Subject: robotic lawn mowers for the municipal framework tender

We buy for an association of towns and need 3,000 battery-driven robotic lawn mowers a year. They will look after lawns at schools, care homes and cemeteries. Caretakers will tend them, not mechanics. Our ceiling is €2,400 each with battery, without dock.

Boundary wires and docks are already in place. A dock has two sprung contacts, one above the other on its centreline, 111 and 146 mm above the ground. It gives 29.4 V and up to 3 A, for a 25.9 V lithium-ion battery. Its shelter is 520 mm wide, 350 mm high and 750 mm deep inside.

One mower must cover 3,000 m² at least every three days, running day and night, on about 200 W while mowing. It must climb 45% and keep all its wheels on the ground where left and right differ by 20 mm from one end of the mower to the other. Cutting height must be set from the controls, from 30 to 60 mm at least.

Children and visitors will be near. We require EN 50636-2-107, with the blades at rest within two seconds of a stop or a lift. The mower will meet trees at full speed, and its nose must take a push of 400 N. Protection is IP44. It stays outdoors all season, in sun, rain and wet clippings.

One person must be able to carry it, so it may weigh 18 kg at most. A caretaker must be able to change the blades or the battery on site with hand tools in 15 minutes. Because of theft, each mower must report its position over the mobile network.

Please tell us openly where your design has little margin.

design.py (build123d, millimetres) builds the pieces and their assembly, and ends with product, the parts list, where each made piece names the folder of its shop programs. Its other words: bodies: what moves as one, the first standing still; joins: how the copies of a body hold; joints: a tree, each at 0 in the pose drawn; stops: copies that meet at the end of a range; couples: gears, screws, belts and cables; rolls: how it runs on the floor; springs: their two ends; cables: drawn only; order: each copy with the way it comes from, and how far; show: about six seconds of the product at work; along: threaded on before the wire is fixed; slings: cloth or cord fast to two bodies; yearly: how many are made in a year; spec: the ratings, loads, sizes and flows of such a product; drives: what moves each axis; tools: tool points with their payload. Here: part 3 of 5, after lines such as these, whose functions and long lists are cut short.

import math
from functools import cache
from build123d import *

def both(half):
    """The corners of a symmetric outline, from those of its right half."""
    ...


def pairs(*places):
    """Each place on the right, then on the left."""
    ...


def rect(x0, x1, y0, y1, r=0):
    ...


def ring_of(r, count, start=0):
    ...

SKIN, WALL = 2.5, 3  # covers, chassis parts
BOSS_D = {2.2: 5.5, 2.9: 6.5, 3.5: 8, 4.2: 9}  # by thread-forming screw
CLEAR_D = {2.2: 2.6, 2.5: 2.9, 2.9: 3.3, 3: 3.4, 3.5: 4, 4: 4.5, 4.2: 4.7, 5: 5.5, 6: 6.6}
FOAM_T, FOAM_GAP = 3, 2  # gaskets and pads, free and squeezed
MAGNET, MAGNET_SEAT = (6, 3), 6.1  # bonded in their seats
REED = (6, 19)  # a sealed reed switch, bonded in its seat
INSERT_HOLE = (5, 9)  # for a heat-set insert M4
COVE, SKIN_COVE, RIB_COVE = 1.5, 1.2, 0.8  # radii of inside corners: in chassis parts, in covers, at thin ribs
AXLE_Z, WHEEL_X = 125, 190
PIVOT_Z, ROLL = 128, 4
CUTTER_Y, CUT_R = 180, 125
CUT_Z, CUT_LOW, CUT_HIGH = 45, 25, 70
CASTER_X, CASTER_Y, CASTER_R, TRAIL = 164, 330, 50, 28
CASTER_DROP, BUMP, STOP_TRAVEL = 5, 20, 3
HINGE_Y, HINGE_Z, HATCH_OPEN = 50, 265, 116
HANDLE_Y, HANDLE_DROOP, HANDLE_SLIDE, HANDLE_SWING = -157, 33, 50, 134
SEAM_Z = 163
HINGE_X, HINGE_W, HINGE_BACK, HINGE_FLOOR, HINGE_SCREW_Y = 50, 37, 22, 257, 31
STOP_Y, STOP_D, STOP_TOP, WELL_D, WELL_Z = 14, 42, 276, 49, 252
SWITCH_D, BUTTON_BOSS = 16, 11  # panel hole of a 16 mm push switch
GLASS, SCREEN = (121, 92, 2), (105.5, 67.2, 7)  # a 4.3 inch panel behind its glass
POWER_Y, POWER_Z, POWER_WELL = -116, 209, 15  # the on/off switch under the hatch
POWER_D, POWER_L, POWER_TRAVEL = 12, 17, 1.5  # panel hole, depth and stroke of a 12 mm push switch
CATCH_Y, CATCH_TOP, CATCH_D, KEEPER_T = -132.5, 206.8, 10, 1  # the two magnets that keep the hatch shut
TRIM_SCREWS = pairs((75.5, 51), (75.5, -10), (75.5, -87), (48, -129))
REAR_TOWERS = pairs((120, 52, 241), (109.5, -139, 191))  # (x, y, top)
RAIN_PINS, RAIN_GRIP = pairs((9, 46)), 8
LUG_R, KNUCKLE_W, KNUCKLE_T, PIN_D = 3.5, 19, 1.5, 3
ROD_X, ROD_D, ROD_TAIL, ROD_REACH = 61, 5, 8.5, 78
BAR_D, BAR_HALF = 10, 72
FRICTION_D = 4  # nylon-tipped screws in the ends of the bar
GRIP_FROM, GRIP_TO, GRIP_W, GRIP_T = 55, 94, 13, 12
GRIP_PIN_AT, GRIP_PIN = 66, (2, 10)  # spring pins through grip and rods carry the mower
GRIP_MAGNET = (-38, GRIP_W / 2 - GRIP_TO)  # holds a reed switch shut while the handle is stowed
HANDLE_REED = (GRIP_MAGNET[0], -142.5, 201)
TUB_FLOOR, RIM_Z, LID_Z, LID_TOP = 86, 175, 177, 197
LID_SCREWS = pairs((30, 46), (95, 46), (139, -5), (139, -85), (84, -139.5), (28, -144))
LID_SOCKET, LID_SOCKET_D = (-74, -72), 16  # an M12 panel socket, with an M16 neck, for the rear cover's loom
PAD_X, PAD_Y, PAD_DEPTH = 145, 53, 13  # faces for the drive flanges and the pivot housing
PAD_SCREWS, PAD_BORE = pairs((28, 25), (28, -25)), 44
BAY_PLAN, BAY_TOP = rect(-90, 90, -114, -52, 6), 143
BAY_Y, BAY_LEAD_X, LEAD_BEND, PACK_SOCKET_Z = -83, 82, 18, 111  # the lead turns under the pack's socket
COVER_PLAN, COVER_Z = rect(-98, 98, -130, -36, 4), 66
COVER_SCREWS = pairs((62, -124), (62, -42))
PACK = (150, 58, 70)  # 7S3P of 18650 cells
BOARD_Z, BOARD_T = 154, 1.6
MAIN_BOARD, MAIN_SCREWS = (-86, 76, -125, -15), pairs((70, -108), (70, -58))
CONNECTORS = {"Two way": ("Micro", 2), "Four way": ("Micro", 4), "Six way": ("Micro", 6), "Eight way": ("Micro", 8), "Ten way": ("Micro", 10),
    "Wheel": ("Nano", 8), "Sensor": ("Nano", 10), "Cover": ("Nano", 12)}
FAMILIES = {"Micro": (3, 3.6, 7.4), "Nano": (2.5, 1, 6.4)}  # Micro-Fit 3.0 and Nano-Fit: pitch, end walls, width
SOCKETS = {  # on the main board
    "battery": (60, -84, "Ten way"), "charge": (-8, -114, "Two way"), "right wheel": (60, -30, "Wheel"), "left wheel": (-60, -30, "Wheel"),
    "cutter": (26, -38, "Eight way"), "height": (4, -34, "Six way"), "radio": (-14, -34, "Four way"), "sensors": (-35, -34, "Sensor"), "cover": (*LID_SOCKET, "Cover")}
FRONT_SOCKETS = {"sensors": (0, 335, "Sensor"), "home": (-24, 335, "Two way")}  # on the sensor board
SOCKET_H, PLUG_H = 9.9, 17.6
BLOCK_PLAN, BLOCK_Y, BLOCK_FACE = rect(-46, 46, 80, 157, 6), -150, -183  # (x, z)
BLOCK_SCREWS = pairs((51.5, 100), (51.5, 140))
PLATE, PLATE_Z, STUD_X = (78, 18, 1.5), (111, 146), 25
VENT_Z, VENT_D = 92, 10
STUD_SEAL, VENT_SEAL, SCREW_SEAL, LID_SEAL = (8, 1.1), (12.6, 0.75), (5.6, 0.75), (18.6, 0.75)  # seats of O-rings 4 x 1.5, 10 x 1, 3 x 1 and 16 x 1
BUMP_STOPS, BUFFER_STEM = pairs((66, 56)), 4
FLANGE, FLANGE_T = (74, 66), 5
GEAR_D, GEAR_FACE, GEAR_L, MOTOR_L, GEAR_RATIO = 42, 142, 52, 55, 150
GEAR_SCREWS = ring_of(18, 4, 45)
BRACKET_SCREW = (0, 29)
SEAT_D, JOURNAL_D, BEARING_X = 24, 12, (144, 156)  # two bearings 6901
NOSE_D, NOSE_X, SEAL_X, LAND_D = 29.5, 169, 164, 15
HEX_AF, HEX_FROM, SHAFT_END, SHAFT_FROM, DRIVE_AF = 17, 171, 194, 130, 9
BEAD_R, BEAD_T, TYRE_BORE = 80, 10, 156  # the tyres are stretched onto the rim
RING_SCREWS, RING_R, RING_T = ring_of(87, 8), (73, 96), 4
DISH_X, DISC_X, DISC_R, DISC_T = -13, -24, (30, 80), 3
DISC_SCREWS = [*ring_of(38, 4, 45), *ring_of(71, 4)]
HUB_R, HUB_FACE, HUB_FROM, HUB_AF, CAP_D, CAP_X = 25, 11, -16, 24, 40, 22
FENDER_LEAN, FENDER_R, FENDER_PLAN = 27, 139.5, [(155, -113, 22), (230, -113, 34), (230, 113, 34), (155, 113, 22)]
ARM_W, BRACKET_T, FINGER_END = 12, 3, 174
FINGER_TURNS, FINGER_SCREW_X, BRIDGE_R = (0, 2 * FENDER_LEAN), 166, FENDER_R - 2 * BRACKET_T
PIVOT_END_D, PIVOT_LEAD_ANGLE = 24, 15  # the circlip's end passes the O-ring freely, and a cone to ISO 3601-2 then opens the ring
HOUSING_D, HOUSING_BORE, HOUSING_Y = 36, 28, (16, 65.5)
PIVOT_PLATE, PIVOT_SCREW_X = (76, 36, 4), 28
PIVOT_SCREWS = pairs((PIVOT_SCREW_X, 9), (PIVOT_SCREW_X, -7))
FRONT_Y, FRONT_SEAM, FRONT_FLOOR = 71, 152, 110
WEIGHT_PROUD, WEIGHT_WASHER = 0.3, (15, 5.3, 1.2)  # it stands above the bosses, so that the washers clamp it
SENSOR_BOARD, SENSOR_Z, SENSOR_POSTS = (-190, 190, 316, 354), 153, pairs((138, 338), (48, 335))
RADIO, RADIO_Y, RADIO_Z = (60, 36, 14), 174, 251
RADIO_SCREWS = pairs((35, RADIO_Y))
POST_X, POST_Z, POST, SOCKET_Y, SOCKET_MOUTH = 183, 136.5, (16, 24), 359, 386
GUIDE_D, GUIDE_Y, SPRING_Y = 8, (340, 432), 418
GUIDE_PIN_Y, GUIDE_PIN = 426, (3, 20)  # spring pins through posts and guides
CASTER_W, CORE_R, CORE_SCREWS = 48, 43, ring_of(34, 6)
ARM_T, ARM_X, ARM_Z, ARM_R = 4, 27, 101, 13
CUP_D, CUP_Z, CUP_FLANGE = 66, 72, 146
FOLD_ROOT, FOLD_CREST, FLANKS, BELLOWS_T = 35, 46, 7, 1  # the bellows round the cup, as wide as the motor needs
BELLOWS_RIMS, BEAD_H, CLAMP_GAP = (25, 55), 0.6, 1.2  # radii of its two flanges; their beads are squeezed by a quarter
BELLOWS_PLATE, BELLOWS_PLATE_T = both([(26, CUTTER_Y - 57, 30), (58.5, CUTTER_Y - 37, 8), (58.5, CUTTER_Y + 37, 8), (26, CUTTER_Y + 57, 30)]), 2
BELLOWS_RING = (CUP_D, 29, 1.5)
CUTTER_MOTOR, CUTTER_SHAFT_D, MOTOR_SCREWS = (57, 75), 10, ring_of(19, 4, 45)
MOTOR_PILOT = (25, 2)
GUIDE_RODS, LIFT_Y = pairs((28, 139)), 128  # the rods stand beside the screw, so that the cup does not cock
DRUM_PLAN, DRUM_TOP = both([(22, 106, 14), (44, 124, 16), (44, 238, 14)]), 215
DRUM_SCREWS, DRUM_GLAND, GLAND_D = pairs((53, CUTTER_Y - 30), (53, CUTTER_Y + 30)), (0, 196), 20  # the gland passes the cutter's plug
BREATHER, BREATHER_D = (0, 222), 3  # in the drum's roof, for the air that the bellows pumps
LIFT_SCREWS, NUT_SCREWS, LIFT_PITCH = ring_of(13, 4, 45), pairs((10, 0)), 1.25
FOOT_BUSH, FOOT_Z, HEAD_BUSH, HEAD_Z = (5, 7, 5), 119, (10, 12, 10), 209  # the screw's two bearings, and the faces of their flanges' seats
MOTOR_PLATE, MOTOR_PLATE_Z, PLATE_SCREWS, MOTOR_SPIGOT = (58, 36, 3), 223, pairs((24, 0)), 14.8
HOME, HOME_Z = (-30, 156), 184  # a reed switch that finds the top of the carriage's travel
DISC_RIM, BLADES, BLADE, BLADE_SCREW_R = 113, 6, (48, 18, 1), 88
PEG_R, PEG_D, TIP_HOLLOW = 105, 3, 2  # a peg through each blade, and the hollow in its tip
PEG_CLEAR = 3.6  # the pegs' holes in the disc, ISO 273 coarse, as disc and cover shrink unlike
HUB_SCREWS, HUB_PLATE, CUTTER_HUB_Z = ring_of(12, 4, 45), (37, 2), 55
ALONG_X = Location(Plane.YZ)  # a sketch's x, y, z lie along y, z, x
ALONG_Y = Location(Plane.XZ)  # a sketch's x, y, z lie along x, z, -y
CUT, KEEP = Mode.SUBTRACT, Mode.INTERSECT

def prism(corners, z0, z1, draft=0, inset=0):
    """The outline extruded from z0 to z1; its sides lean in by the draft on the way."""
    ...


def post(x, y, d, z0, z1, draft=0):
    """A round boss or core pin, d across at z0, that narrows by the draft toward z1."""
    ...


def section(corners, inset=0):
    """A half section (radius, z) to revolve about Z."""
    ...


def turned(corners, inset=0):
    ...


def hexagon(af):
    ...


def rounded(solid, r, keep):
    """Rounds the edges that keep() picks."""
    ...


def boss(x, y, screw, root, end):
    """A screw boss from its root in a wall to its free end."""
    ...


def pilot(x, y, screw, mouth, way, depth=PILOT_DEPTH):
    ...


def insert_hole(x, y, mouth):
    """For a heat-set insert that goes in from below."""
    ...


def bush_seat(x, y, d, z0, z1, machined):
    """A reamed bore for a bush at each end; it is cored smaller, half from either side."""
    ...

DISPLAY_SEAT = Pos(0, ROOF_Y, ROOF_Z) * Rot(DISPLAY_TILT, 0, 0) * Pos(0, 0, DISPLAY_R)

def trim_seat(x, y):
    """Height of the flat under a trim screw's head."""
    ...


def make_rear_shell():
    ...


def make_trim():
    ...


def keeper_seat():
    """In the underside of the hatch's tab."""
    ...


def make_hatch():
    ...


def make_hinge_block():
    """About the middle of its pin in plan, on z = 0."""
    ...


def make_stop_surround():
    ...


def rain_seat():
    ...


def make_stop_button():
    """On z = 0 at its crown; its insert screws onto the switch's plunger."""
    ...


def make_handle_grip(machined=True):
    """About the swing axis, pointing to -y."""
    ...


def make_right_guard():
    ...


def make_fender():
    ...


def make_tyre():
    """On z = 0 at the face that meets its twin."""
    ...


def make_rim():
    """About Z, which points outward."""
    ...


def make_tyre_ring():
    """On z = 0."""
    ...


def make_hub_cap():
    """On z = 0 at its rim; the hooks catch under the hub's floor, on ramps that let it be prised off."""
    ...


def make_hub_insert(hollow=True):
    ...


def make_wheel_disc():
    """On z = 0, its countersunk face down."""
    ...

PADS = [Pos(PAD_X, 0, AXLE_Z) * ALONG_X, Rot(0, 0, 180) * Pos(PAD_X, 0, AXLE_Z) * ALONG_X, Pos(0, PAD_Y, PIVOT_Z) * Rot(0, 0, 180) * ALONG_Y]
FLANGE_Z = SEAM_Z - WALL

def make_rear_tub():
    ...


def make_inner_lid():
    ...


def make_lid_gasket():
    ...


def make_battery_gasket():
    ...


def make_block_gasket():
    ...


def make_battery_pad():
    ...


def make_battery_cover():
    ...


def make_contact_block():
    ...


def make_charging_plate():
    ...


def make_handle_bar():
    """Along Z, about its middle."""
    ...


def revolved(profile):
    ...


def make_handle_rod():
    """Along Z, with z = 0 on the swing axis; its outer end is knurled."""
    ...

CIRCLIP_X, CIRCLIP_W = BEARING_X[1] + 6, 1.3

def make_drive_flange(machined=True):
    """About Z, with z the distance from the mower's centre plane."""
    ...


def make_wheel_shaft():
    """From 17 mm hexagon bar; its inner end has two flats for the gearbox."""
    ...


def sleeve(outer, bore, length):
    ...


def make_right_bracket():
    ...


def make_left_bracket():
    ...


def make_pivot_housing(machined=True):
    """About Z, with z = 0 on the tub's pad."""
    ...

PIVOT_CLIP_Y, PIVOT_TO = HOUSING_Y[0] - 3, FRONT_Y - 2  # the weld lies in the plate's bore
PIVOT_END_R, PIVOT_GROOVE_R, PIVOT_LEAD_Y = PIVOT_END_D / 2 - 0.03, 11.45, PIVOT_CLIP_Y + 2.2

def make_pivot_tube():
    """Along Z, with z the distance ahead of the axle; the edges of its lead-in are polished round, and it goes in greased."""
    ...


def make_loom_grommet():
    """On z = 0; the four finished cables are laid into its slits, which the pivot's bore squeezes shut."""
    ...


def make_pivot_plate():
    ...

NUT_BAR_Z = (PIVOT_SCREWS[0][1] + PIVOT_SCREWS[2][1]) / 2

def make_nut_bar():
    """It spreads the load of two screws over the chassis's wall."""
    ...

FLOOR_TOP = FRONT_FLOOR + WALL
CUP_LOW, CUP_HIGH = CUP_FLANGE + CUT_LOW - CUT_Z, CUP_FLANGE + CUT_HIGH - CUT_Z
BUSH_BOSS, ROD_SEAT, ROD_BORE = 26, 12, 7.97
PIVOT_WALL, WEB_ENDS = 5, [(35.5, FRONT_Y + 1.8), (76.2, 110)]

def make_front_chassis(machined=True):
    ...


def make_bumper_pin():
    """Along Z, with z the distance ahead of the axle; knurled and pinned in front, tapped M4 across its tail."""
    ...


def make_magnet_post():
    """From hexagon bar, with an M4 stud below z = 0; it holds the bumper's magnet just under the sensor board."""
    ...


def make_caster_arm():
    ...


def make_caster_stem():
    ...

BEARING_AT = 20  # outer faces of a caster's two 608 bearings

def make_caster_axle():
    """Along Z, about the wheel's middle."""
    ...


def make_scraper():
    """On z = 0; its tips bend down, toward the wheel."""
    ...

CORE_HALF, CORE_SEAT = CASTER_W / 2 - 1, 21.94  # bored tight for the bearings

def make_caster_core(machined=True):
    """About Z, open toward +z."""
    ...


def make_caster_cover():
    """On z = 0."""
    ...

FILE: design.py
def make_caster_tyre():
    h, w = CORE_HALF - SKIN, CASTER_W / 2
    return revolved([(CORE_R - 1, -h), (CORE_R + 2.1, -h), (CORE_R + 2.1, -w), (CASTER_R - 2.6, -w, 1), (CASTER_R + 1.7, 0, 106), (CASTER_R - 2.6, w, 1),
        (CORE_R + 2.1, w), (CORE_R + 2.1, h), (CORE_R - 1.4, h)])


# ---------------------------------------------------------------- cutter, about its own axis

NUT_Y, DRUM_Z = LIFT_Y - CUTTER_Y, FLOOR_TOP + FOAM_GAP
CUP_FLOOR, CUP_T, SEAL_Z = 4, 4, CUP_Z - 4


MOTOR_FACE, CUP_RODS = CUP_Z + CUP_FLOOR, [(x, y - CUTTER_Y) for x, y in GUIDE_RODS]
CUP_PLAN, NUT_BOSS = both([(14, NUT_Y - 13, 12), (37, -48, 9), (37, 37, 36)]), 10
CUTTER_SEAL = (22, 5)
LAND_Z, HOME_MAGNET, HOME_MAGNET_TOP = CUP_Z - CLAMP_GAP, (HOME[0], HOME[1] - CUTTER_Y), CUP_FLANGE + CUP_T + MAGNET[1]


def make_motor_cup(machined=True):
    """Die-cast, to lead the motor's heat down to the bellows' ring, in the draught over the disc."""
    top, seal_top = CUP_FLANGE + CUP_T, SEAL_Z + CUTTER_SEAL[1]
    with BuildPart() as cup:
        add([post(0, 0, CUP_D + 1.2, top, CUP_Z, 1), post(0, 0, 2 * BELLOWS_RIMS[0] - 1, CUP_Z, LAND_Z, 2), post(0, 0, 28, LAND_Z, SEAL_Z, 2)])
        # Flange with the seats of four bushes, the nut and a magnet
        add(prism(CUP_PLAN, top, CUP_FLANGE, 2))
        add([post(x, y, 16, top, CUP_FLANGE + BUSH_BOSS, 1) for x, y in CUP_RODS] + [post(x, NUT_Y, 7, top, CUP_FLANGE + NUT_BOSS, 2) for x, _ in NUT_SCREWS])
        add(post(*HOME_MAGNET, 10, top, HOME_MAGNET_TOP, 2))
        add(post(0, 0, CUP_D - 6.4, MOTOR_FACE, top, -1), mode=CUT)
        holes = [post(0, 0, MOTOR_PILOT[0] + 0.1, MOTOR_FACE - MOTOR_PILOT[1], MOTOR_FACE, -2), post(0, 0, 16, SEAL_Z, MOTOR_FACE),
            post(0, NUT_Y, 12.4, top, CUP_FLANGE, -2), post(*HOME_MAGNET, MAGNET_SEAT, top, HOME_MAGNET_TOP, -2)]
        holes += [post(x, y, CLEAR_D[4], LAND_Z, MOTOR_FACE, -2) for x, y in MOTOR_SCREWS]
        holes += [seat for x, y in CUP_RODS for seat in bush_seat(x, y, 10, CUP_FLANGE, CUP_FLANGE + BUSH_BOSS, machined)]
        if machined:
            holes += [post(0, 0, CUTTER_SEAL[0], SEAL_Z, seal_top), *(post(x, NUT_Y, 3, CUP_FLANGE, CUP_FLANGE + NUT_BOSS) for x, _ in NUT_SCREWS)]
        else:
            holes += [post(0, 0, CUTTER_SEAL[0] - 0.5, SEAL_Z, seal_top, 2)]
        add(holes, mode=CUT)
    return cup.part


def bellows_folds(side):
    """The corners (radius, z, rounding) of the folds' inner (-1) or outer (1) face, from the top down."""
    top, step = FRONT_FLOOR - BELLOWS_T / 2, (FRONT_FLOOR - CUP_Z) / FLANKS
    shift = side * BELLOWS_T / 2 * math.hypot(FOLD_CREST - FOLD_ROOT, step) / step
    folds = [((FOLD_CREST, FOLD_ROOT)[k % 2] + shift, top - k * step, 1 + side * (-1) ** k * BELLOWS_T / 2) for k in range(1, FLANKS)]
    return [(FOLD_CREST, top - side * BELLOWS_T / 2), *folds, (FOLD_ROOT, CUP_Z - (1 + side) * BELLOWS_T / 2)]


def make_bellows():
    """It shuts the height mechanism off from the cutter, and works between 13 and 58 long."""
    (inner, outer), high, low = BELLOWS_RIMS, FRONT_FLOOR - BELLOWS_T, CUP_Z - BELLOWS_T
    with BuildPart() as bellows:
        revolve(section([(outer, FRONT_FLOOR), *bellows_folds(-1), (inner, CUP_Z), (inner, low), *bellows_folds(1)[::-1], (outer, high)]), Axis.Z)
        # A sealing bead on each flange
        add([turned([(r - 1.2, z), (r + 1.2, z), (r + 0.6, z - BEAD_H), (r - 0.6, z - BEAD_H)]) for r, z in ((outer - 3, high), (inner + 3, low))])
    return bellows.part


BELLOWS_PLATE_HOLES = [(0, CUTTER_Y, 2 * FOLD_CREST + 4), *((x, y, CLEAR_D[4.2]) for x, y in DRUM_SCREWS)]
BELLOWS_PLATE_Z, BELLOWS_RING_Z = FRONT_FLOOR - CLAMP_GAP - BELLOWS_PLATE_T, LAND_Z - BELLOWS_RING[2]


def flat_piece(corners, t, holes):
    """A piece of sheet on z = 0, with holes (x, y, diameter)."""
    with BuildPart() as sheet:
        add(prism(corners, 0, t))
        add([post(x, y, d, 0, t) for x, y, d in holes], mode=CUT)
    return sheet.part


def make_bellows_plate():
    """It clamps the bellows' upper flange to the floor."""
    return flat_piece(BELLOWS_PLATE, BELLOWS_PLATE_T, BELLOWS_PLATE_HOLES)


def make_bellows_ring():
    """On z = 0; it clamps the bellows' lower flange to the cup."""
    with BuildPart() as ring:
        add(sleeve(*BELLOWS_RING))
        with Locations(*MOTOR_SCREWS):
            Hole(CLEAR_D[4] / 2)
    return ring.part


def drum_form(inset=0):
    return rounded(prism(DRUM_PLAN, DRUM_Z + (-1 if inset else 1), DRUM_TOP + WALL - inset * WALL / SKIN, 1, inset), 4 - inset,
        lambda e: e.bounding_box().min.Z > DRUM_TOP - 3)


ROD_TOP, ROD_SOCKET, DRUM_ROOF = DRUM_TOP - 0.5, 8.05, DRUM_TOP + WALL  # the rods locate the drum
ROD_SLOT = 0.4  # the left socket is longer by this each way, toward and away from the right one
SOCKET_MOUTH_Z, NECK_Z = CUP_HIGH + BUSH_BOSS + 1, MOTOR_PLATE_Z + 0.8


def make_guide_drum(machined=True):
    plate_bosses = [(x, LIFT_Y + y) for x, y in PLATE_SCREWS]
    with BuildPart() as drum:
        add(drum_form())
        add(prism(DRUM_PLAN, DRUM_Z, DRUM_Z + WALL, 1, -3.5))
        add([prism(rect(x - math.copysign(11, x), x + math.copysign(5.5, x), y - 6, y + 6, 4), DRUM_Z, DRUM_Z + WALL, 1) for x, y in DRUM_SCREWS])
        add([post(x, y, BOSS_D[4.2], DRUM_Z + 1, end, 1) for x, y in DRUM_SCREWS for end in (FLOOR_TOP, FLOOR_TOP + 14)])
        add(drum_form(SKIN), mode=CUT)
        # Sockets for the rods, the screw's upper bush and the reed switch; bosses and a centring neck for the motor's plate
        add([post(x, y, 13.5, SOCKET_MOUTH_Z, DRUM_TOP + 1, -0.7) for x, y in GUIDE_RODS])
        add([post(0, LIFT_Y, 18, HEAD_Z, DRUM_TOP + 1, -1), post(*HOME, REED[0] + 4.2, HOME_Z - 1.5, DRUM_TOP + 1, -0.7)])
        add([post(0, LIFT_Y, MOTOR_SPIGOT, NECK_Z, DRUM_ROOF - 1, -1), *(boss(x, y, 2.9, DRUM_ROOF - 1, MOTOR_PLATE_Z) for x, y in plate_bosses)])
        holes = [pilot(x, y, 4.2, FLOOR_TOP, 1) for x, y in DRUM_SCREWS] + [pilot(x, y, 2.9, MOTOR_PLATE_Z, -1, 7) for x, y in plate_bosses]
        holes += [post(*DRUM_GLAND, GLAND_D, DRUM_TOP, DRUM_ROOF), post(*HOME, REED[0] + 0.1, HOME_Z, DRUM_ROOF, -0.55)]
        holes += [post(*BREATHER, BREATHER_D, DRUM_TOP, DRUM_ROOF)]
        (x, y), r = GUIDE_RODS[1], ROD_SOCKET / 2
        slot = rect(x - r - ROD_SLOT, x + r + ROD_SLOT, y - r, y + r, r - 0.2)
        holes += [post(*GUIDE_RODS[0], ROD_SOCKET, ROD_TOP, SOCKET_MOUTH_Z, -0.55), prism(slot, ROD_TOP, SOCKET_MOUTH_Z, -0.55)]
        holes += [post(x, y, ROD_SOCKET + 2.4, SOCKET_MOUTH_Z, SOCKET_MOUTH_Z + 3, 22) for x, y in GUIDE_RODS]  # lead-ins
        holes += [post(0, LIFT_Y, HEAD_BUSH[1], HEAD_Z, NECK_Z) if machined else post(0, LIFT_Y, HEAD_BUSH[1] - 0.4, HEAD_Z, NECK_Z, 1)]
        add(holes, mode=CUT)
    return drum.part


# The screw has 0.2 of end play between the flanges of its bushes, which take all its thrust
LIFT_FOOT, LIFT_THREAD, LIFT_HEAD, LIFT_COLLAR, LIFT_TOP = FOOT_Z - 3, FOOT_Z + 1, 197, HEAD_Z - 1.2, DRUM_ROOF + 2
LIFT_SLOT, TANG_AF = (4.2, 7), 4  # width and depth of the slot, and the flats of the motor's shaft that float in it
FOOT_R, HEAD_R = FOOT_BUSH[0] / 2 - 0.02, HEAD_BUSH[0] / 2 - 0.02

LIFT_PROFILE = [(0, LIFT_FOOT), (FOOT_R - 0.4, LIFT_FOOT), (FOOT_R, LIFT_FOOT + 0.4), (FOOT_R, LIFT_THREAD), (3.3, LIFT_THREAD), (4, LIFT_THREAD + 0.7), (4, LIFT_HEAD - 3),
    (3.1, LIFT_HEAD - 3), (3.1, LIFT_HEAD), (7, LIFT_HEAD), (7, LIFT_COLLAR), (HEAD_R, LIFT_COLLAR), (HEAD_R, LIFT_TOP - 0.6), (HEAD_R - 0.6, LIFT_TOP), (0, LIFT_TOP)]


def make_height_screw():
    """M8; with the motor off, a screwdriver in its slot winds the cutter."""
    width, depth = LIFT_SLOT
    with BuildPart() as screw:
        revolve(section(LIFT_PROFILE), Axis.Z)
        add(prism(rect(-7, 7, -width / 2, width / 2), LIFT_TOP - depth, LIFT_TOP), mode=CUT)
    return screw.part


MOTOR_PLATE_PLAN = rect(-MOTOR_PLATE[0] / 2, MOTOR_PLATE[0] / 2, -MOTOR_PLATE[1] / 2, MOTOR_PLATE[1] / 2, 8)
MOTOR_PLATE_HOLES = [(0, 0, MOTOR_SPIGOT + 0.1), *((x, y, CLEAR_D[3]) for x, y in LIFT_SCREWS), *((x, y, CLEAR_D[2.9]) for x, y in PLATE_SCREWS)]


def make_motor_plate():
    """It lets the height motor be taken off from above."""
    return flat_piece(MOTOR_PLATE_PLAN, MOTOR_PLATE[2], MOTOR_PLATE_HOLES)


NUT_PROFILE = [(4, 0), (13.7, 0), (14, 0.3), (14, WALL), (6, WALL), (6, 12.6), (5.6, 13), (4, 13)]


def make_height_nut():
    """On z = 0."""
    with BuildPart() as nut:
        revolve(section(NUT_PROFILE), Axis.Z)
        with Locations(*[(x, y, WALL) for x, y in NUT_SCREWS]):
            Hole(CLEAR_D[3] / 2, WALL)
    return nut.part


HUB_TOP, HUB_SET, COVER_TOP = SEAL_Z - 1, CUTTER_HUB_Z + 4.5, SEAL_Z - 3
CUTTER_HUB_PROFILE = [(CUTTER_SHAFT_D / 2, CUTTER_HUB_Z), (17.6, CUTTER_HUB_Z), (18, CUTTER_HUB_Z + 0.4), (18, CUTTER_HUB_Z + 9), (9, CUTTER_HUB_Z + 9),
    (9, HUB_TOP - 0.4), (8.6, HUB_TOP), (CUTTER_SHAFT_D / 2, HUB_TOP)]


def make_cutter_hub():
    with BuildPart() as hub:
        revolve(section(CUTTER_HUB_PROFILE), Axis.Z)
        with Locations(*[(x, y, CUTTER_HUB_Z + 9) for x, y in HUB_SCREWS]):
            Hole(2.5, 9)  # M5
        add(ALONG_X * post(0, HUB_SET, 5, 0, 19), mode=CUT)
    return hub.part


def make_hub_plate():
    with BuildPart() as plate:
        with BuildSketch():
            Circle(HUB_PLATE[0] / 2)
            Circle(CLEAR_D[4] / 2, mode=CUT)
            with Locations(*HUB_SCREWS):
                Circle(CLEAR_D[5] / 2, mode=CUT)
        extrude(amount=HUB_PLATE[1])
    return plate.part


BLADE_TOP = CUT_Z + BLADE[2]
BLADE_TIP = math.sqrt(CUT_R ** 2 - (BLADE[1] / 2) ** 2)
BLADE_ROOT = BLADE_TIP - BLADE[0]
BLADE_ANGLE, BLADE_HOLES = 25, [(BLADE_SCREW_R, CLEAR_D[4]), (PEG_R, PEG_D + 0.1)]
BLADE_PLAN = [(BLADE_ROOT, -BLADE[1] / 2), (BLADE_TIP, -BLADE[1] / 2), (BLADE_TIP, 2 - BLADE[1] / 2), (BLADE_TIP - TIP_HOLLOW, 0, 12), (BLADE_TIP, BLADE[1] / 2 - 2),
    (BLADE_TIP, BLADE[1] / 2), (BLADE_ROOT, BLADE[1] / 2)]


def make_cutter_disc():
    low, high = CUT_Z - SKIN, CUTTER_HUB_Z
    with BuildPart() as disc:
        revolve(section([(5.15, high), (53, high), (75, BLADE_TOP), (DISC_RIM - 0.2, BLADE_TOP), (DISC_RIM, low), (76, low), (53, high - WALL), (23, high - WALL, COVE),
            (22.9, low + 4.5), (22, low + 4.5), (21.9, low + 1.5), (19.6, low + 1.5), (19.2, high - WALL, 0.6), (5.15, high - WALL)]), Axis.Z)
        # A pocket for each blade, with holes for its screw and its peg
        add([Rot(0, 0, 360 / BLADES * k) * prism(rect(BLADE_ROOT - 0.2, CUT_R, -BLADE[1] / 2 - 0.1, BLADE[1] / 2 + 0.1), CUT_Z, BLADE_TOP + 1)
            for k in range(BLADES)], mode=CUT)
        add([post(x, y, d, low, CUT_Z) for r, d in ((BLADE_SCREW_R, CLEAR_D[4]), (PEG_R, PEG_CLEAR)) for x, y in ring_of(r, BLADES)], mode=CUT)
        add([post(x, y, CLEAR_D[5], high - WALL, high) for x, y in HUB_SCREWS], mode=CUT)
    return disc.part


def make_disc_cover():
    top = COVER_TOP
    with BuildPart() as cover:
        revolve(section([(20, top - SKIN), (34, top - SKIN), (80, BLADE_TOP), (DISC_RIM, BLADE_TOP), (DISC_RIM - 0.2, BLADE_TOP + SKIN), (80.8, BLADE_TOP + SKIN),
            (34.8, top), (20, top)]), Axis.Z)
        add([post(x, y, 10, BLADE_TOP + 1, BLADE_TOP + INSERT_HOLE[1] + 2, 1) for x, y in ring_of(BLADE_SCREW_R, BLADES)])
        add([post(x, y, PEG_D, BLADE_TOP + 1, CUT_Z - 1.5) for x, y in ring_of(PEG_R, BLADES)])
        add([insert_hole(x, y, BLADE_TOP) for x, y in ring_of(BLADE_SCREW_R, BLADES)], mode=CUT)
    return cover.part


def make_blade():
    """On z = 0, about the cutter's axis; it is ground only outside the disc, and bears on its pocket with square flanks."""
    half, t = BLADE[1] / 2, BLADE[2]
    run = t / math.tan(math.radians(BLADE_ANGLE))
    with BuildPart() as blade:
        add(flat_piece(BLADE_PLAN, t, [(r, 0, d) for r, d in BLADE_HOLES]))
        add([ALONG_X * prism([(side * half, 0), (side * half, t), (side * (half - run), t)], DISC_RIM, CUT_R) for side in (1, -1)], mode=CUT)
    return blade.part


# ---------------------------------------------------------------- boards


def board(size, screws):
    with BuildPart() as bare:
        add(prism(rect(*size, 3), 0, BOARD_T))
        with Locations(*[(x, y, BOARD_T) for x, y in screws]):
            Hole(1.6)
    return bare.part


def make_main_board():
    return board(MAIN_BOARD, MAIN_SCREWS)


def make_sensor_board():
    return board(SENSOR_BOARD, SENSOR_POSTS)


# ---------------------------------------------------------------- bought parts


def screw(d, length, head, drive, point=False):
    """Head on z = 0 and above, shank below. head: its half section; drive: across the socket's flats."""
    tip = [(0, -length), (0.1 * d, -length), (d / 2, 0.8 * d - length)] if point else [(0, -length), (0.4 * d, -length), (d / 2, 0.1 * d - length)]
    top = max(z for _, z in head)
    with BuildPart() as part:
        revolve(section([*tip, *head, (0, top)]), Axis.Z)
        add(prism(hexagon(drive), top, top - 0.35 * d), mode=CUT)
    return part.part


@cache
def tapping(d, length):
    return screw(d, length, [(d / 2, 0), (0.95 * d, 0), (0.95 * d, 0.48 * d), (0.62 * d, 0.83 * d)], 0.6 * d, True)


@cache
def sunk(d, length):
    return screw(d, length, [(d / 2, -d / 2), (d, 0)], 0.6 * d, True)


@cache
def button(d, length):
    r = {2.5: 2.35, 3: 2.85, 4: 3.8, 5: 4.75, 6: 5.25, 8: 7}[d]
    return screw(d, length, [(d / 2, 0), (r, 0), (r, 0.08 * d), (0.9 * r, 0.22 * d), (0.42 * d, 0.55 * d)], {2.5: 1.5, 3: 2, 4: 2.5, 5: 3, 6: 4, 8: 5}[d])


@cache
def cap_screw(d, length):
    return screw(d, length, [(d / 2, 0), (0.75 * d + 0.5, 0), (0.75 * d + 0.5, d)], d - 0.5)


def set_screw(d, length):
    return screw(d, length, [(d / 2, 0)], d / 2)


def nut(d, af, h):
    with BuildPart() as part:
        add(prism(hexagon(af), 0, h))
        Hole(d / 2)
    return part.part


def e_clip(groove, outer, t):
    """DIN 6799, open toward +x."""
    with BuildPart() as clip:
        add(sleeve(outer, groove, t))
        add(prism([(0, -0.4 * groove), (outer, -0.6 * groove), (outer, 0.6 * groove), (0, 0.4 * groove)], 0, t), mode=CUT)
    return clip.part


def circlip(outer, bore, t):
    with BuildPart() as clip:
        add(sleeve(outer, bore, t))
        add(prism(rect(0, outer, -1, 1), 0, t), mode=CUT)
    return clip.part


def flanged_bush(bore, outer, length, flange, t):
    """Flange on z = 0 and above, sleeve below."""
    return revolved([(bore / 2, t), (flange / 2, t), (flange / 2, 0), (outer / 2, 0), (outer / 2, t - length), (bore / 2, t - length)])


def lip_seal(shaft, outer, width):
    return revolved([(outer / 2, 0), (outer / 2, width), (shaft / 2 + 0.6, width), (shaft / 2 - 0.1, 1.2), (shaft / 2 + 1, 1.2), (shaft / 2 + 1.7, width - 1.2),
        (outer / 2 - 1.2, width - 1.2), (outer / 2 - 1.2, 0)])


def grommet(bore, wall):
    """For a wall on z = 0."""
    r = GLAND_D / 2
    return revolved([(bore / 2, -2), (r, -2), (r + 1, -0.5), (r + 1, 0), (r, 0), (r, wall), (r + 2, wall), (r + 2, wall + 2), (bore / 2, wall + 2)])


def spring_pin(d, length):
    return sleeve(d, 0.6 * d, length)


def disc(d, h):
    return revolved(rect(0, d / 2, 0, h))


def o_ring(bore, cord):
    with BuildPart() as ring:
        Torus((bore + cord) / 2, cord / 2)
    return ring.part


GEAR_BACK = GEAR_FACE - GEAR_L
MOTOR_BACK = GEAR_BACK - MOTOR_L


def make_gearbox():
    with BuildPart() as case:
        revolve(section([(4, GEAR_BACK), (GEAR_D / 2, GEAR_BACK), (GEAR_D / 2, GEAR_FACE), (10.4, GEAR_FACE), (10.4, GEAR_FACE + 1), (9.4, GEAR_FACE + 1),
            (9.4, GEAR_FACE - 2), (14, GEAR_FACE - 2), (14, GEAR_BACK + 4), (4, GEAR_BACK + 4)]), Axis.Z)
        add([post(x, y, 3, GEAR_FACE, GEAR_FACE - 10) for x, y in GEAR_SCREWS], mode=CUT)
    return case.part


def make_planet_carrier():
    with BuildPart() as carrier:
        revolve(section([(0, GEAR_BACK + 16.5), (4.5, GEAR_BACK + 16.5), (4.5, GEAR_BACK + 4.1), (13.9, GEAR_BACK + 4.1), (13.9, GEAR_FACE - 2.1),
            (0, GEAR_FACE - 2.1)]), Axis.Z)
        add(post(0, 0, JOURNAL_D + 0.06, SHAFT_FROM - 0.5, GEAR_FACE) & prism(rect(-9, 9, -DRIVE_AF / 2 - 0.03, DRIVE_AF / 2 + 0.03), SHAFT_FROM - 1, GEAR_FACE),
            mode=CUT)
    return carrier.part


def make_wheel_motor():
    return revolved([(0, MOTOR_BACK), (19, MOTOR_BACK), (21, MOTOR_BACK + 2), (21, GEAR_BACK - 6), (20, GEAR_BACK - 6), (20, GEAR_BACK), (2.55, GEAR_BACK),
        (2.55, GEAR_BACK - 7), (10.3, GEAR_BACK - 7), (10.3, MOTOR_BACK + 12), (2.55, MOTOR_BACK + 12), (2.55, MOTOR_BACK + 4), (0, MOTOR_BACK + 4)])


def make_wheel_rotor():
    return revolved([(0, MOTOR_BACK + 4.1), (2.5, MOTOR_BACK + 4.1), (2.5, MOTOR_BACK + 12.1), (10, MOTOR_BACK + 12.1), (10, GEAR_BACK - 7.1),
        (2.5, GEAR_BACK - 7.1), (2.5, GEAR_BACK + 5), (3.9, GEAR_BACK + 5), (3.9, GEAR_BACK + 16), (0, GEAR_BACK + 16)])


MOTOR_TOP, SHAFT_FOOT = MOTOR_FACE + CUTTER_MOTOR[1], CUTTER_HUB_Z - WALL
CUTTER_SOCKET = Pos(14, 14, MOTOR_TOP + 5) * ALONG_Y  # it lies on the motor and looks backward


def make_cutter_motor():
    r, spigot, nose = CUTTER_MOTOR[0] / 2, MOTOR_PILOT[0] / 2, MOTOR_FACE - MOTOR_PILOT[1] + 0.2
    with BuildPart() as motor:
        revolve(section([(5.05, nose), (spigot, nose), (spigot, MOTOR_FACE), (r, MOTOR_FACE), (r, MOTOR_TOP - 3), (r - 3, MOTOR_TOP), (0, MOTOR_TOP),
            (0, MOTOR_TOP - 5), (5.05, MOTOR_TOP - 5), (5.05, MOTOR_TOP - 16), (14.4, MOTOR_TOP - 16), (14.4, MOTOR_FACE + 12), (5.05, MOTOR_FACE + 12)]), Axis.Z)
        add([post(x, y, 4, MOTOR_FACE, MOTOR_FACE + 9) for x, y in MOTOR_SCREWS], mode=CUT)
        add([CUTTER_SOCKET * make_socket("Eight way"), CUTTER_SOCKET * prism(rect(-7, 7, -6, 3.7), 0, -3)])
    return motor.part


def make_cutter_rotor():
    r = CUTTER_SHAFT_D / 2 - 0.01
    with BuildPart() as rotor:
        revolve(section([(0, SHAFT_FOOT), (r, SHAFT_FOOT), (r, MOTOR_FACE + 12.1), (14, MOTOR_FACE + 12.1), (14, MOTOR_TOP - 16.1), (r, MOTOR_TOP - 16.1),
            (r, MOTOR_TOP - 5.1), (0, MOTOR_TOP - 5.1)]), Axis.Z)
        add([prism(rect(4, 6, -5, 5), HUB_SET - 4, HUB_SET + 4), post(0, 0, 4, SHAFT_FOOT, SHAFT_FOOT + 10)], mode=CUT)
    return rotor.part


LIFT_FACE = MOTOR_PLATE_Z + MOTOR_PLATE[2]
HEIGHT_SOCKET = Pos(0, -19, LIFT_FACE + 66) * Rot(180, 0, 0)  # it hangs from the encoder and looks down


def make_height_motor():
    z = LIFT_FACE
    with BuildPart() as motor:
        revolve(section([(3.05, z - 2), (MOTOR_SPIGOT / 2, z - 2), (MOTOR_SPIGOT / 2, z), (16, z), (16, z + 30), (14, z + 30), (14, z + 62),
            (12, z + 62), (12, z + 70), (0, z + 70), (0, z + 14), (8, z + 14), (8, z + 8), (3.05, z + 8)]), Axis.Z)
        add([post(x, y, 3, z, z + 7) for x, y in LIFT_SCREWS], mode=CUT)
        add([HEIGHT_SOCKET * make_socket("Six way"), HEIGHT_SOCKET * prism(rect(-6.3, 6.3, -10, 3.7), 0, -3)])
    return motor.part


def make_height_shaft():
    z = LIFT_FACE
    with BuildPart() as shaft:
        revolve(section([(0, z - 12), (2.99, z - 12), (2.99, z + 8.1), (7.9, z + 8.1), (7.9, z + 13.9), (0, z + 13.9)]), Axis.Z)
        add([prism(rect(-4, 4, side * TANG_AF / 2, side * 4), z - 12, z - 4) for side in (1, -1)], mode=CUT)
    return shaft.part


SWITCH_SEAT, SWITCH_FOOT = WELL_Z + SKIN, WELL_Z - 26


def make_stop_switch():
    z = SWITCH_SEAT
    return revolved([(0, SWITCH_FOOT), (7, SWITCH_FOOT), (7, z - 14), (SWITCH_D / 2, z - 14), (SWITCH_D / 2, z), (9.5, z), (9.5, z + 3), (4.1, z + 3), (4.1, z - 2),
        (5.6, z - 2), (5.6, z - 4 - STOP_TRAVEL), (0, z - 4 - STOP_TRAVEL)])


def make_stop_plunger():
    z, top = SWITCH_SEAT, STOP_TOP - BUTTON_BOSS
    return revolved([(0, z - 4), (5.5, z - 4), (5.5, z - 2), (4, z - 2), (4, top), (2, top), (2, top + 7), (0, top + 7)])


def make_power_switch():
    """Its bezel lies on z = 0 and above."""
    r = POWER_D / 2
    return revolved([(0, -POWER_L), (r - 0.6, -POWER_L), (r - 0.6, -7), (r, -7), (r, 0), (r + 1, 0), (r + 0.8, 1.2), (4.6, 1.2), (4.6, -1), (5.2, -1),
        (5.2, -2 - POWER_TRAVEL), (0, -2 - POWER_TRAVEL)])


def make_power_button():
    return revolved([(0, -2), (5.1, -2), (5.1, -1), (4.5, -1), (4.5, 1.8), (0, 2.2)])


def make_lid_socket():
    """M12, with its flange on z = 0 and above."""
    r = LID_SOCKET_D / 2
    with BuildPart() as socket:
        revolve(section([(0, -10), (r, -10), (r, 0), (6, 0), (6, 13), (4.2, 13), (4.2, 5), (0, 5)]), Axis.Z)
        add(prism(hexagon(20), 0, 4))
    return socket.part


LID_PLUG_Z, LID_PLUG_TAIL = 21, 28  # height and reach of its outlet


def make_lid_plug():
    """M12, angled, on the same origin as its socket."""
    with BuildPart() as plug:
        revolve(section([(0, 5.2), (4.1, 5.2), (4.1, 13), (6, 13), (6, 6), (7.5, 6), (7.5, 15), (7, 15), (7, LID_PLUG_Z + 6, 3), (0, LID_PLUG_Z + 6)]), Axis.Z)
        add(ALONG_X * post(0, LID_PLUG_Z, 11, 0, LID_PLUG_TAIL, 2))
    return plug.part


def make_display():
    with BuildPart() as display:
        with BuildSketch():
            RectangleRounded(*GLASS[:2], 6)
        extrude(amount=GLASS[2])
        with BuildSketch():
            Rectangle(*SCREEN[:2])
        extrude(amount=-SCREEN[2])
    return display.part


PACK_Z = COVER_Z + WALL + FOAM_GAP
PACK_SOCKET = Location(Plane((BAY_LEAD_X, -LEAD_BEND, PACK_SOCKET_Z - PACK_Z), x_dir=(0, 1, 0), z_dir=(0, 0, -1)))


def make_battery():
    """Its socket looks down, toward the cover."""
    with BuildPart() as pack:
        Box(*PACK, align=(Align.CENTER, Align.CENTER, Align.MIN))
        fillet(pack.edges().filter_by(Axis.Z), 8)
        add([PACK_SOCKET * make_socket("Ten way"), PACK_SOCKET * prism(rect(-9.3, 9.3, -10, 3.7), 0, -4)])
    return pack.part


RADIO_SOCKET = Pos(-22, -RADIO[1] / 2, RADIO[2] / 2) * ALONG_Y


def make_radio():
    with BuildPart() as radio:
        Box(*RADIO, align=(Align.CENTER, Align.CENTER, Align.MIN))
        with BuildSketch():
            RectangleRounded(RADIO[0] + 18, 10, 3)
            with Locations(*[(x, 0) for x, _ in RADIO_SCREWS]):
                Circle(CLEAR_D[2.9] / 2, mode=CUT)
        extrude(amount=2)
        add(RADIO_SOCKET * make_socket("Four way"))
    return radio.part


def make_vent():
    """Head on z = 0 and above."""
    return revolved([(0, 5), (5.5, 5), (7, 3.5), (7, 0), (VENT_D / 2, 0), (VENT_D / 2, -7.5), (VENT_D / 2 - 0.5, -8), (0, -8)])


def make_roll_buffer():
    """Its pad hangs below z = 0; the barbed stem pushes through the tub's flange."""
    r = BUFFER_STEM / 2
    return revolved([(0, -3), (4.2, -3), (5, 0), (r, 0), (r, WALL), (r + 0.6, WALL), (r - 0.6, WALL + 3), (0, WALL + 3)])


def ring_terminal(d):
    """For a stud of this size; its barrel points to -x and ends 3.5 d away."""
    with BuildPart() as terminal:
        add([post(0, 0, 2 * d, 0, 0.8), prism(rect(-2.5 * d, 0, -0.4 * d, 0.4 * d), 0, 0.8), ALONG_X * post(0, 0.45 * d, 0.9 * d, -2 * d, -3.5 * d)])
        Hole(d / 2 + 0.15)
    return terminal.part


def keyed(kind, inset):
    """A connector's body in plan, with one corner cut as its key."""
    family, ways = CONNECTORS[kind]
    pitch, ends, width = FAMILIES[family]
    x, y = (pitch * ways / 2 + ends) / 2 - inset, width / 2 - inset
    return [(-x, -y), (x - 1.2, -y), (x, 1.2 - y), (x, y), (-x, y)]


def latch_side(kind):
    """The face that carries the latch, seen from the side (y, z)."""
    return Pos(0, keyed(kind, 0)[-1][1]) * ALONG_X


def make_socket(kind):
    with BuildPart() as socket:
        add(prism(keyed(kind, 0), 0, SOCKET_H))
        add(latch_side(kind) * prism([(-0.2, 6.5), (0.7, 6.5), (0.7, 7), (-0.2, 9)], -1, 1))
        add(prism(keyed(kind, 0.8), 2.5, SOCKET_H), mode=CUT)
    return socket.part


def make_plug(kind):
    with BuildPart() as plug:
        add([prism(keyed(kind, 0.85), 2.6, SOCKET_H), prism(keyed(kind, 0.2), SOCKET_H, PLUG_H)])
        add(latch_side(kind) * prism([(-0.7, 16), (1.7, 16), (1.7, 4.5), (0.9, 4.5), (0.2, 6.5), (0.8, 6.5), (0.8, 14.5), (-0.7, 14.5)], -1.7, 1.7))
    return plug.part


# ---------------------------------------------------------------- assembly

UP, DOWN, AHEAD, BACK, RIGHT, LEFT = (0, 0, 1), (0, 0, -1), (0, 1, 0), (0, -1, 0), (1, 0, 0), (-1, 0, 0)
WHEEL_TURN = 20
STOP_SPRING, BUMPER_SPRING = (26, 1.2, 18.8, 30), (11.4, 1.5, SPRING_Y - SOCKET_Y, 62)  # outside, wire, fitted, free
TERMINALS, TERMINAL_Y = [(STUD_X, PLATE_Z[1]), (-STUD_X, PLATE_Z[0])], BLOCK_FACE + WALL + 3.2
HEADERS = {kind: [(x, y, z + BOARD_T) for sockets, z in ((SOCKETS, BOARD_Z), (FRONT_SOCKETS, SENSOR_Z)) for x, y, k in sockets.values() if k == kind]
    for kind in CONNECTORS}


def at(x, y, z, way=UP):
    """A place whose z axis points this way."""
    return Location(Plane((x, y, z), x_dir=AHEAD if way[0] else RIGHT, z_dir=way))


def make_stop_spring():
    return sleeve(STOP_SPRING[0], STOP_SPRING[0] - 2 * STOP_SPRING[1], STOP_SPRING[2])


def make_bumper_spring():
    return sleeve(BUMPER_SPRING[0], BUMPER_SPRING[0] - 2 * BUMPER_SPRING[1], BUMPER_SPRING[2])


if __name__ == "__main__":
    axles = PADS[0] * Pos(0, 0, -PAD_X), PADS[1] * Pos(0, 0, -PAD_X)
    shafts = [a * Rot(0, 0, WHEEL_TURN) for a in axles]
    wheels = [s * Pos(0, 0, WHEEL_X) for s in shafts]
    swivels = [Pos(x, y) for x, y in pairs((CASTER_X, CASTER_Y))]
    casters = [s * Pos(0, -TRAIL, CASTER_R) * ALONG_X for s in swivels]
    handle = Pos(0, HANDLE_Y, SEAM_Z) * Rot(HANDLE_DROOP, 0, 0)
    rods = [handle * Pos(x, 0, 0) * ALONG_Y for (x,) in pairs((ROD_X,))]
    guides = [at(x, 0, POST_Z, AHEAD) for (x,) in pairs((POST_X,))]
    cutter, lift, stop = Pos(0, CUTTER_Y), Pos(0, LIFT_Y), Pos(0, STOP_Y)
    fenders = Pos(0, 0, AXLE_Z) * Rot(FENDER_LEAN, 0, 0)
    flange_face = PAD_X + FLANGE_T

    tyre, rim, tyre_ring, wheel_disc, hub_insert, hub_cap = make_tyre(), make_rim(), make_tyre_ring(), make_wheel_disc(), make_hub_insert(), make_hub_cap()
    flange, shaft, fender, hinge_block, rod = make_drive_flange(), make_wheel_shaft(), make_fender(), make_hinge_block(), make_handle_rod()
    gearbox, carrier, wheel_motor, wheel_rotor = make_gearbox(), make_planet_carrier(), make_wheel_motor(), make_wheel_rotor()
    arm, stem, axle, scraper = make_caster_arm(), make_caster_stem(), make_caster_axle(), make_scraper()
    core, core_cover, caster_tyre, blade, plate = make_caster_core(), make_caster_cover(), make_caster_tyre(), make_blade(), make_charging_plate()
    pad, pin, spring = make_battery_pad(), make_bumper_pin(), make_bumper_spring()
    magnet, magnet_post, nut_bar, stud_nut, rain_nut = disc(*MAGNET), make_magnet_post(), make_nut_bar(), nut(4, 7, 3.2), nut(2.5, 5, 2)
    insert4, insert5 = (revolved(rect(d / 2, d / 2 + 0.5, -length, 0)) for d, length in ((4, 8), (5, 9)))
    buffer, terminal, rain_terminal, grip_pin, cross_pin = make_roll_buffer(), ring_terminal(4), ring_terminal(2.5), spring_pin(*GRIP_PIN), spring_pin(*GUIDE_PIN)
    ring3, ring4, caster_spacer = o_ring(3, 1), o_ring(4, 1.5), sleeve(12, 8.2, 2 * (BEARING_AT - 7))
    sockets, plugs, reed = {kind: make_socket(kind) for kind in CONNECTORS}, {kind: make_plug(kind) for kind in CONNECTORS}, disc(*REED)
    outer_6901, inner_6901, outer_608, inner_608 = sleeve(24, 16, 6), sleeve(15.8, 12, 6), sleeve(22, 12.7, 7), sleeve(12.5, 8, 7)
    pivot_bush, stem_bush, rod_bush = flanged_bush(25.04, 28, 25, 35, 1.5), flanged_bush(10.02, 12, 10, 18, 1), sleeve(10, 8.06, 8)
    clip4, clip6, clip8 = e_clip(4, 9, 0.7), e_clip(6, 12, 0.7), e_clip(8, 16, 1)
    shaft_clip, bore_clip, seal, spacer, collar = circlip(15.6, 11.4, 1), circlip(25.2, 20.5, 1.2), lip_seal(LAND_D, SEAT_D, 5), sleeve(23.9, 20, 6), sleeve(12, 8.2,
        ARM_X - BEARING_AT)
    inner_spacer = sleeve(LAND_D, JOURNAL_D + 0.2, 6)  # as long as the outer spacer; through it, an anvil backs both inner rings as the shaft goes in
    weight_washer = sleeve(*WEIGHT_WASHER)
    ring45, washer8, stud, hinge_pin, guide_rod = o_ring(45, 2), sleeve(13.5, 8.7, 2.5), disc(4, 14), disc(PIN_D, 28), disc(8, 100)

    assembly = Compound(children=[
        make_rear_tub(),  # Rear tub-1
        *[p * Pos(x, y) * insert5 for p in PADS for x, y in PAD_SCREWS],  # Pad insert
        make_contact_block(),  # Contact block-1
        *[at(x, BLOCK_Y - WALL, z, BACK) * tapping(3.5, 13) for x, z in BLOCK_SCREWS],  # Block screw
        *[Pos(0, BLOCK_FACE, z) * ALONG_Y * plate for z in PLATE_Z],  # Charging plate
        *[at(x, BLOCK_FACE - PLATE[2], z, AHEAD) * stud for z in PLATE_Z for (x,) in pairs((STUD_X,))],  # Plate stud
        *[at(x, BLOCK_FACE + STUD_SEAL[1] / 2, z, AHEAD) * ring4 for z in PLATE_Z for (x,) in pairs((STUD_X,))],  # Stud ring
        *[at(x, BLOCK_FACE + WALL, z, AHEAD) * stud_nut for z in PLATE_Z for (x,) in pairs((STUD_X,))],  # Plate nut
        *[at(x, TERMINAL_Y, z, AHEAD) * Rot(0, 0, 180 * (x < 0)) * terminal for x, z in TERMINALS],  # Ring terminal
        *[at(x, TERMINAL_Y + 0.8, z, AHEAD) * stud_nut for x, z in TERMINALS],  # Terminal nut
        at(0, BLOCK_FACE, VENT_Z, BACK) * make_vent(),  # Vent plug-1
        at(0, BLOCK_FACE + VENT_SEAL[1] / 2, VENT_Z, BACK) * o_ring(VENT_D, 1),  # Vent ring-1
        at(0, BLOCK_FACE + WALL, VENT_Z, AHEAD) * nut(VENT_D, 13, 4),  # Vent nut-1
        Pos(0, BLOCK_Y + FOAM_T, 0) * ALONG_Y * make_block_gasket(),  # Block gasket-1
        *[at(x, y, FLANGE_Z) * buffer for x, y in BUMP_STOPS],  # Roll buffer
        Pos(0, BAY_Y, PACK_Z) * make_battery(),  # Battery-1
        Pos(0, BAY_Y, PACK_Z) * PACK_SOCKET * plugs["Ten way"],  # Battery plug-1
        *[Pos(0, BAY_Y, z) * pad for z in (COVER_Z + WALL, BAY_TOP - FOAM_T)],  # Battery pad
        make_battery_cover(),  # Battery cover-1
        Pos(0, 0, TUB_FLOOR - FOAM_GAP) * make_battery_gasket(),  # Battery gasket-1
        *[at(x, y, TUB_FLOOR - 4, DOWN) * tapping(4.2, 13) for x, y in COVER_SCREWS],  # Cover screw
        Pos(0, 0, BOARD_Z) * make_main_board(),  # Main board-1
        *[at(x, y, BOARD_Z + BOARD_T) * tapping(2.9, 9.5) for x, y in MAIN_SCREWS],  # Main board screw
        *[Pos(*p) * sockets["Two way"] for p in HEADERS["Two way"]],  # Two way socket
        *[Pos(*p) * plugs["Two way"] for p in HEADERS["Two way"]],  # Two way plug
        *[Pos(*p) * sockets["Four way"] for p in HEADERS["Four way"]],  # Four way socket
        *[Pos(*p) * plugs["Four way"] for p in HEADERS["Four way"]],  # Four way plug
        *[Pos(*p) * sockets["Six way"] for p in HEADERS["Six way"]],  # Six way socket
        *[Pos(*p) * plugs["Six way"] for p in HEADERS["Six way"]],  # Six way plug
        *[Pos(*p) * sockets["Eight way"] for p in HEADERS["Eight way"]],  # Eight way socket
        *[Pos(*p) * plugs["Eight way"] for p in HEADERS["Eight way"]],  # Eight way plug
        *[Pos(*p) * sockets["Ten way"] for p in HEADERS["Ten way"]],  # Ten way socket
        *[Pos(*p) * plugs["Ten way"] for p in HEADERS["Ten way"]],  # Ten way plug
        *[Pos(*p) * sockets["Wheel"] for p in HEADERS["Wheel"]],  # Wheel socket
        *[Pos(*p) * plugs["Wheel"] for p in HEADERS["Wheel"]],  # Wheel plug
        *[Pos(*p) * sockets["Sensor"] for p in HEADERS["Sensor"]],  # Sensor socket
        *[Pos(*p) * plugs["Sensor"] for p in HEADERS["Sensor"]],  # Sensor plug
        *[Pos(*p) * sockets["Cover"] for p in HEADERS["Cover"]],  # Cover socket
        *[Pos(*p) * plugs["Cover"] for p in HEADERS["Cover"]],  # Cover plug
        make_inner_lid(),  # Inner lid-1
        Pos(0, 0, LID_Z - FOAM_T) * make_lid_gasket(),  # Lid gasket-1
        Pos(*LID_SOCKET, LID_TOP) * make_lid_socket(),  # Lid socket-1
        Pos(*LID_SOCKET, LID_TOP - LID_SEAL[1] / 2) * o_ring(LID_SOCKET_D, 1),  # Lid socket ring-1
        at(*LID_SOCKET, LID_TOP - SKIN, DOWN) * nut(LID_SOCKET_D, 19, 3),  # Lid socket nut-1
        Pos(*LID_SOCKET, LID_TOP) * make_lid_plug(),  # Lid plug-1
        *[at(x, y, LID_Z + SKIN) * tapping(3.5, 13) for x, y in LID_SCREWS],  # Lid screw
        make_rear_shell(),  # Rear shell-1
        *[at(x, y, z - WALL, DOWN) * tapping(4.2, 13) for x, y, z in REAR_TOWERS],  # Rear shell screw
        make_trim(),  # Trim-1
        *[at(x, y, trim_seat(x, y)) * tapping(2.2, 9.5) for x, y in TRIM_SCREWS],  # Trim screw
        DISPLAY_SEAT * make_display(),  # Display-1
        Pos(0, POWER_Y, POWER_Z) * make_power_switch(),  # Power switch-1
        Pos(0, POWER_Y, POWER_Z) * make_power_button(),  # Power button-1
        at(0, POWER_Y, POWER_Z - SKIN, DOWN) * nut(POWER_D, 14, 2),  # Power switch nut-1
        at(*HANDLE_REED, AHEAD) * reed,  # Handle sensor-1
        Pos(0, CATCH_Y, CATCH_TOP - MAGNET[1]) * disc(CATCH_D, MAGNET[1]),  # Catch magnet-1
        make_hatch(),  # Hatch-1
        keeper_seat() * disc(CATCH_D, KEEPER_T),  # Hatch magnet-1
        *[Pos(x, HINGE_Y, HINGE_FLOOR) * hinge_block for (x,) in pairs((HINGE_X,))],  # Hinge block
        *[at(x, y, HINGE_FLOOR + WALL) * tapping(2.9, 9.5) for x, y in pairs((HINGE_X, HINGE_SCREW_Y))],  # Hinge screw
        *[at(x - 14, HINGE_Y, HINGE_Z, RIGHT) * hinge_pin for (x,) in pairs((HINGE_X,))],  # Hinge pin
        make_stop_surround(),  # Stop surround-1
        *[at(x, y, rain_seat()) * button(2.5, 12) for x, y in RAIN_PINS],  # Rain electrode
        *[at(x, y, rain_seat() - RAIN_GRIP, DOWN) * Rot(0, 0, 180 * (x > 0)) * rain_terminal for x, y in RAIN_PINS],  # Rain terminal
        *[at(x, y, rain_seat() - RAIN_GRIP - 0.8, DOWN) * rain_nut for x, y in RAIN_PINS],  # Rain nut
        stop * make_stop_switch(),  # Stop switch-1
        stop * make_stop_plunger(),  # Stop plunger-1
        stop * Pos(0, 0, WELL_Z - SKIN - 3) * nut(SWITCH_D, 20, 3),  # Switch nut-1
        stop * Pos(0, 0, SWITCH_SEAT) * make_stop_spring(),  # Stop spring-1

        stop * Pos(0, 0, STOP_TOP) * make_stop_button(),  # Stop button-1
        stop * at(0, 0, STOP_TOP - BUTTON_BOSS, DOWN) * insert4,  # Button insert-1
        handle * Rot(0, 90, 0) * make_handle_bar(),  # Handle bar-1
        *[handle * at(side * (ROD_X + ROD_D / 2 + 8), 0, 0, (side, 0, 0)) * set_screw(FRICTION_D, 8) for side in (1, -1)],  # Friction screw
        *[r * rod for r in rods],  # Handle rod
        *[r * Pos(0, 0, -BAR_D / 2 - 0.7) * Rot(0, 0, 90) * clip4 for r in rods],  # Rod clip
        handle * make_handle_grip(),  # Handle grip-1
        handle * Pos(*GRIP_MAGNET, GRIP_T / 2 - SKIN - MAGNET[1]) * magnet,  # Handle magnet-1
        *[handle * Pos(x, -GRIP_PIN_AT, -GRIP_T / 2) * grip_pin for (x,) in pairs((ROD_X,))],  # Grip pin
        *[a * flange for a in axles],  # Drive flange
        *[p * Pos(0, 0, -0.75) * ring45 for p in PADS],  # Pad ring
        *[a * Pos(x, y, flange_face) * button(5, 12) for a in axles for x, y in PAD_SCREWS[2:]],  # Flange screw
        *[a * Pos(0, 0, z) * outer_6901 for a in axles for z in BEARING_X],  # Wheel bearing outer
        *[a * Pos(0, 0, z) * inner_6901 for a in axles for z in BEARING_X],  # Wheel bearing inner
        *[a * Pos(0, 0, BEARING_X[0] + 6) * spacer for a in axles],  # Bearing spacer
        *[a * Pos(0, 0, BEARING_X[0] + 6) * inner_spacer for a in axles],  # Inner spacer
        *[a * Pos(0, 0, CIRCLIP_X) * bore_clip for a in axles],  # Bore circlip
        *[a * Pos(0, 0, SEAL_X) * seal for a in axles],  # Wheel seal
        *[s * shaft for s in shafts],  # Wheel shaft
        *[s * Pos(0, 0, BEARING_X[0] - 1) * shaft_clip for s in shafts],  # Shaft circlip
        *[a * gearbox for a in axles],  # Gearbox
        *[s * carrier for s in shafts],  # Planet carrier
        *[a * wheel_motor for a in axles],  # Wheel motor
        *[a * wheel_rotor for a in axles],  # Wheel rotor
        *[a * Pos(x, y, flange_face) * cap_screw(3, 16) for a in axles for x, y in GEAR_SCREWS],  # Gearbox screw
        *[a * Pos(x, y, GEAR_FACE + SCREW_SEAL[1] / 2) * ring3 for a in axles for x, y in GEAR_SCREWS],  # Screw ring
        Pos(0, 0, AXLE_Z) * make_right_bracket(),  # Right bracket-1
        Pos(0, 0, AXLE_Z) * make_left_bracket(),  # Left bracket-1
        *[fenders * Rot(0, 0, turn) * fender for turn in (0, 180)],  # Fender
        *[Pos(0, 0, AXLE_Z) * Rot(turn, 0, 0) * at(x, 0, BRIDGE_R, DOWN) * button(3, 6) for (x,) in pairs((FINGER_SCREW_X,)) for turn in FINGER_TURNS],  # Fender screw
        *[a * Pos(x, y, flange_face + BRACKET_T) * button(5, 16) for a in axles for x, y in PAD_SCREWS[:2]],  # Bracket screw
        *[a * Pos(*BRACKET_SCREW, flange_face + BRACKET_T) * button(4, 8) for a in axles],  # Bracket middle screw
        *[w * rim for w in wheels],  # Rim
        *[w * hub_insert for w in wheels],  # Hub insert
        *[w * Pos(x, y, DISC_X + DISC_T) * Rot(180, 0, 0) * insert4 for w in wheels for x, y in RING_SCREWS],  # Rim insert
        *[w * Rot(turn, 0, 0) * tyre for w in wheels for turn in (180, 0)],  # Tyre
        *[w * Pos(0, 0, BEAD_T) * tyre_ring for w in wheels],  # Tyre ring
        *[w * Pos(x, y, BEAD_T + RING_T - 1.5) * button(4, 35) for w in wheels for x, y in RING_SCREWS],  # Ring screw
        *[w * Pos(0, 0, DISC_X) * wheel_disc for w in wheels],  # Wheel disc
        *[w * Pos(x, y, DISC_X) * Rot(180, 0, 0) * sunk(3.5, 10) for w in wheels for x, y in DISC_SCREWS],  # Disc screw
        *[w * Pos(0, 0, HUB_FACE) * washer8 for w in wheels],  # Wheel washer
        *[w * Pos(0, 0, HUB_FACE + 2.5) * button(8, 20) for w in wheels],  # Wheel bolt
        *[w * Pos(0, 0, HUB_FACE) * hub_cap for w in wheels],  # Hub cap
        PADS[2] * make_pivot_housing(),  # Pivot housing-1
        *[PADS[2] * Pos(x, y, FLANGE_T) * button(5, 12) for x, y in PAD_SCREWS],  # Housing screw
        *[at(0, y, PIVOT_Z, way) * pivot_bush for y, way in zip(HOUSING_Y, (BACK, AHEAD))],  # Pivot bush
        at(0, sum(HOUSING_Y) / 2, PIVOT_Z, AHEAD) * o_ring(24, 2),  # Pivot ring-1
        at(0, 0, PIVOT_Z, AHEAD) * make_pivot_tube(),  # Pivot tube-1
        Pos(0, FRONT_Y, PIVOT_Z) * ALONG_Y * make_pivot_plate(),  # Pivot plate-1
        at(0, PIVOT_TO - 2, PIVOT_Z, BACK) * make_loom_grommet(),  # Loom grommet-1
        at(0, PIVOT_CLIP_Y, PIVOT_Z, AHEAD) * sleeve(35, PIVOT_END_D + 0.2, 1.4),  # Pivot washer-1
        at(0, PIVOT_CLIP_Y, PIVOT_Z, BACK) * circlip(28.5, 2 * PIVOT_GROOVE_R, 1.2),  # Pivot circlip-1
        *[at(x, FRONT_Y - PIVOT_PLATE[2], PIVOT_Z + z, BACK) * button(5, 16) for x, z in PIVOT_SCREWS],  # Pivot screw
        *[at(x, FRONT_Y + PIVOT_WALL, PIVOT_Z + NUT_BAR_Z, AHEAD) * nut_bar for (x,) in pairs((PIVOT_SCREW_X,))],  # Nut bar
        make_front_chassis(),  # Front chassis-1
        make_right_guard(),  # Right guard-1
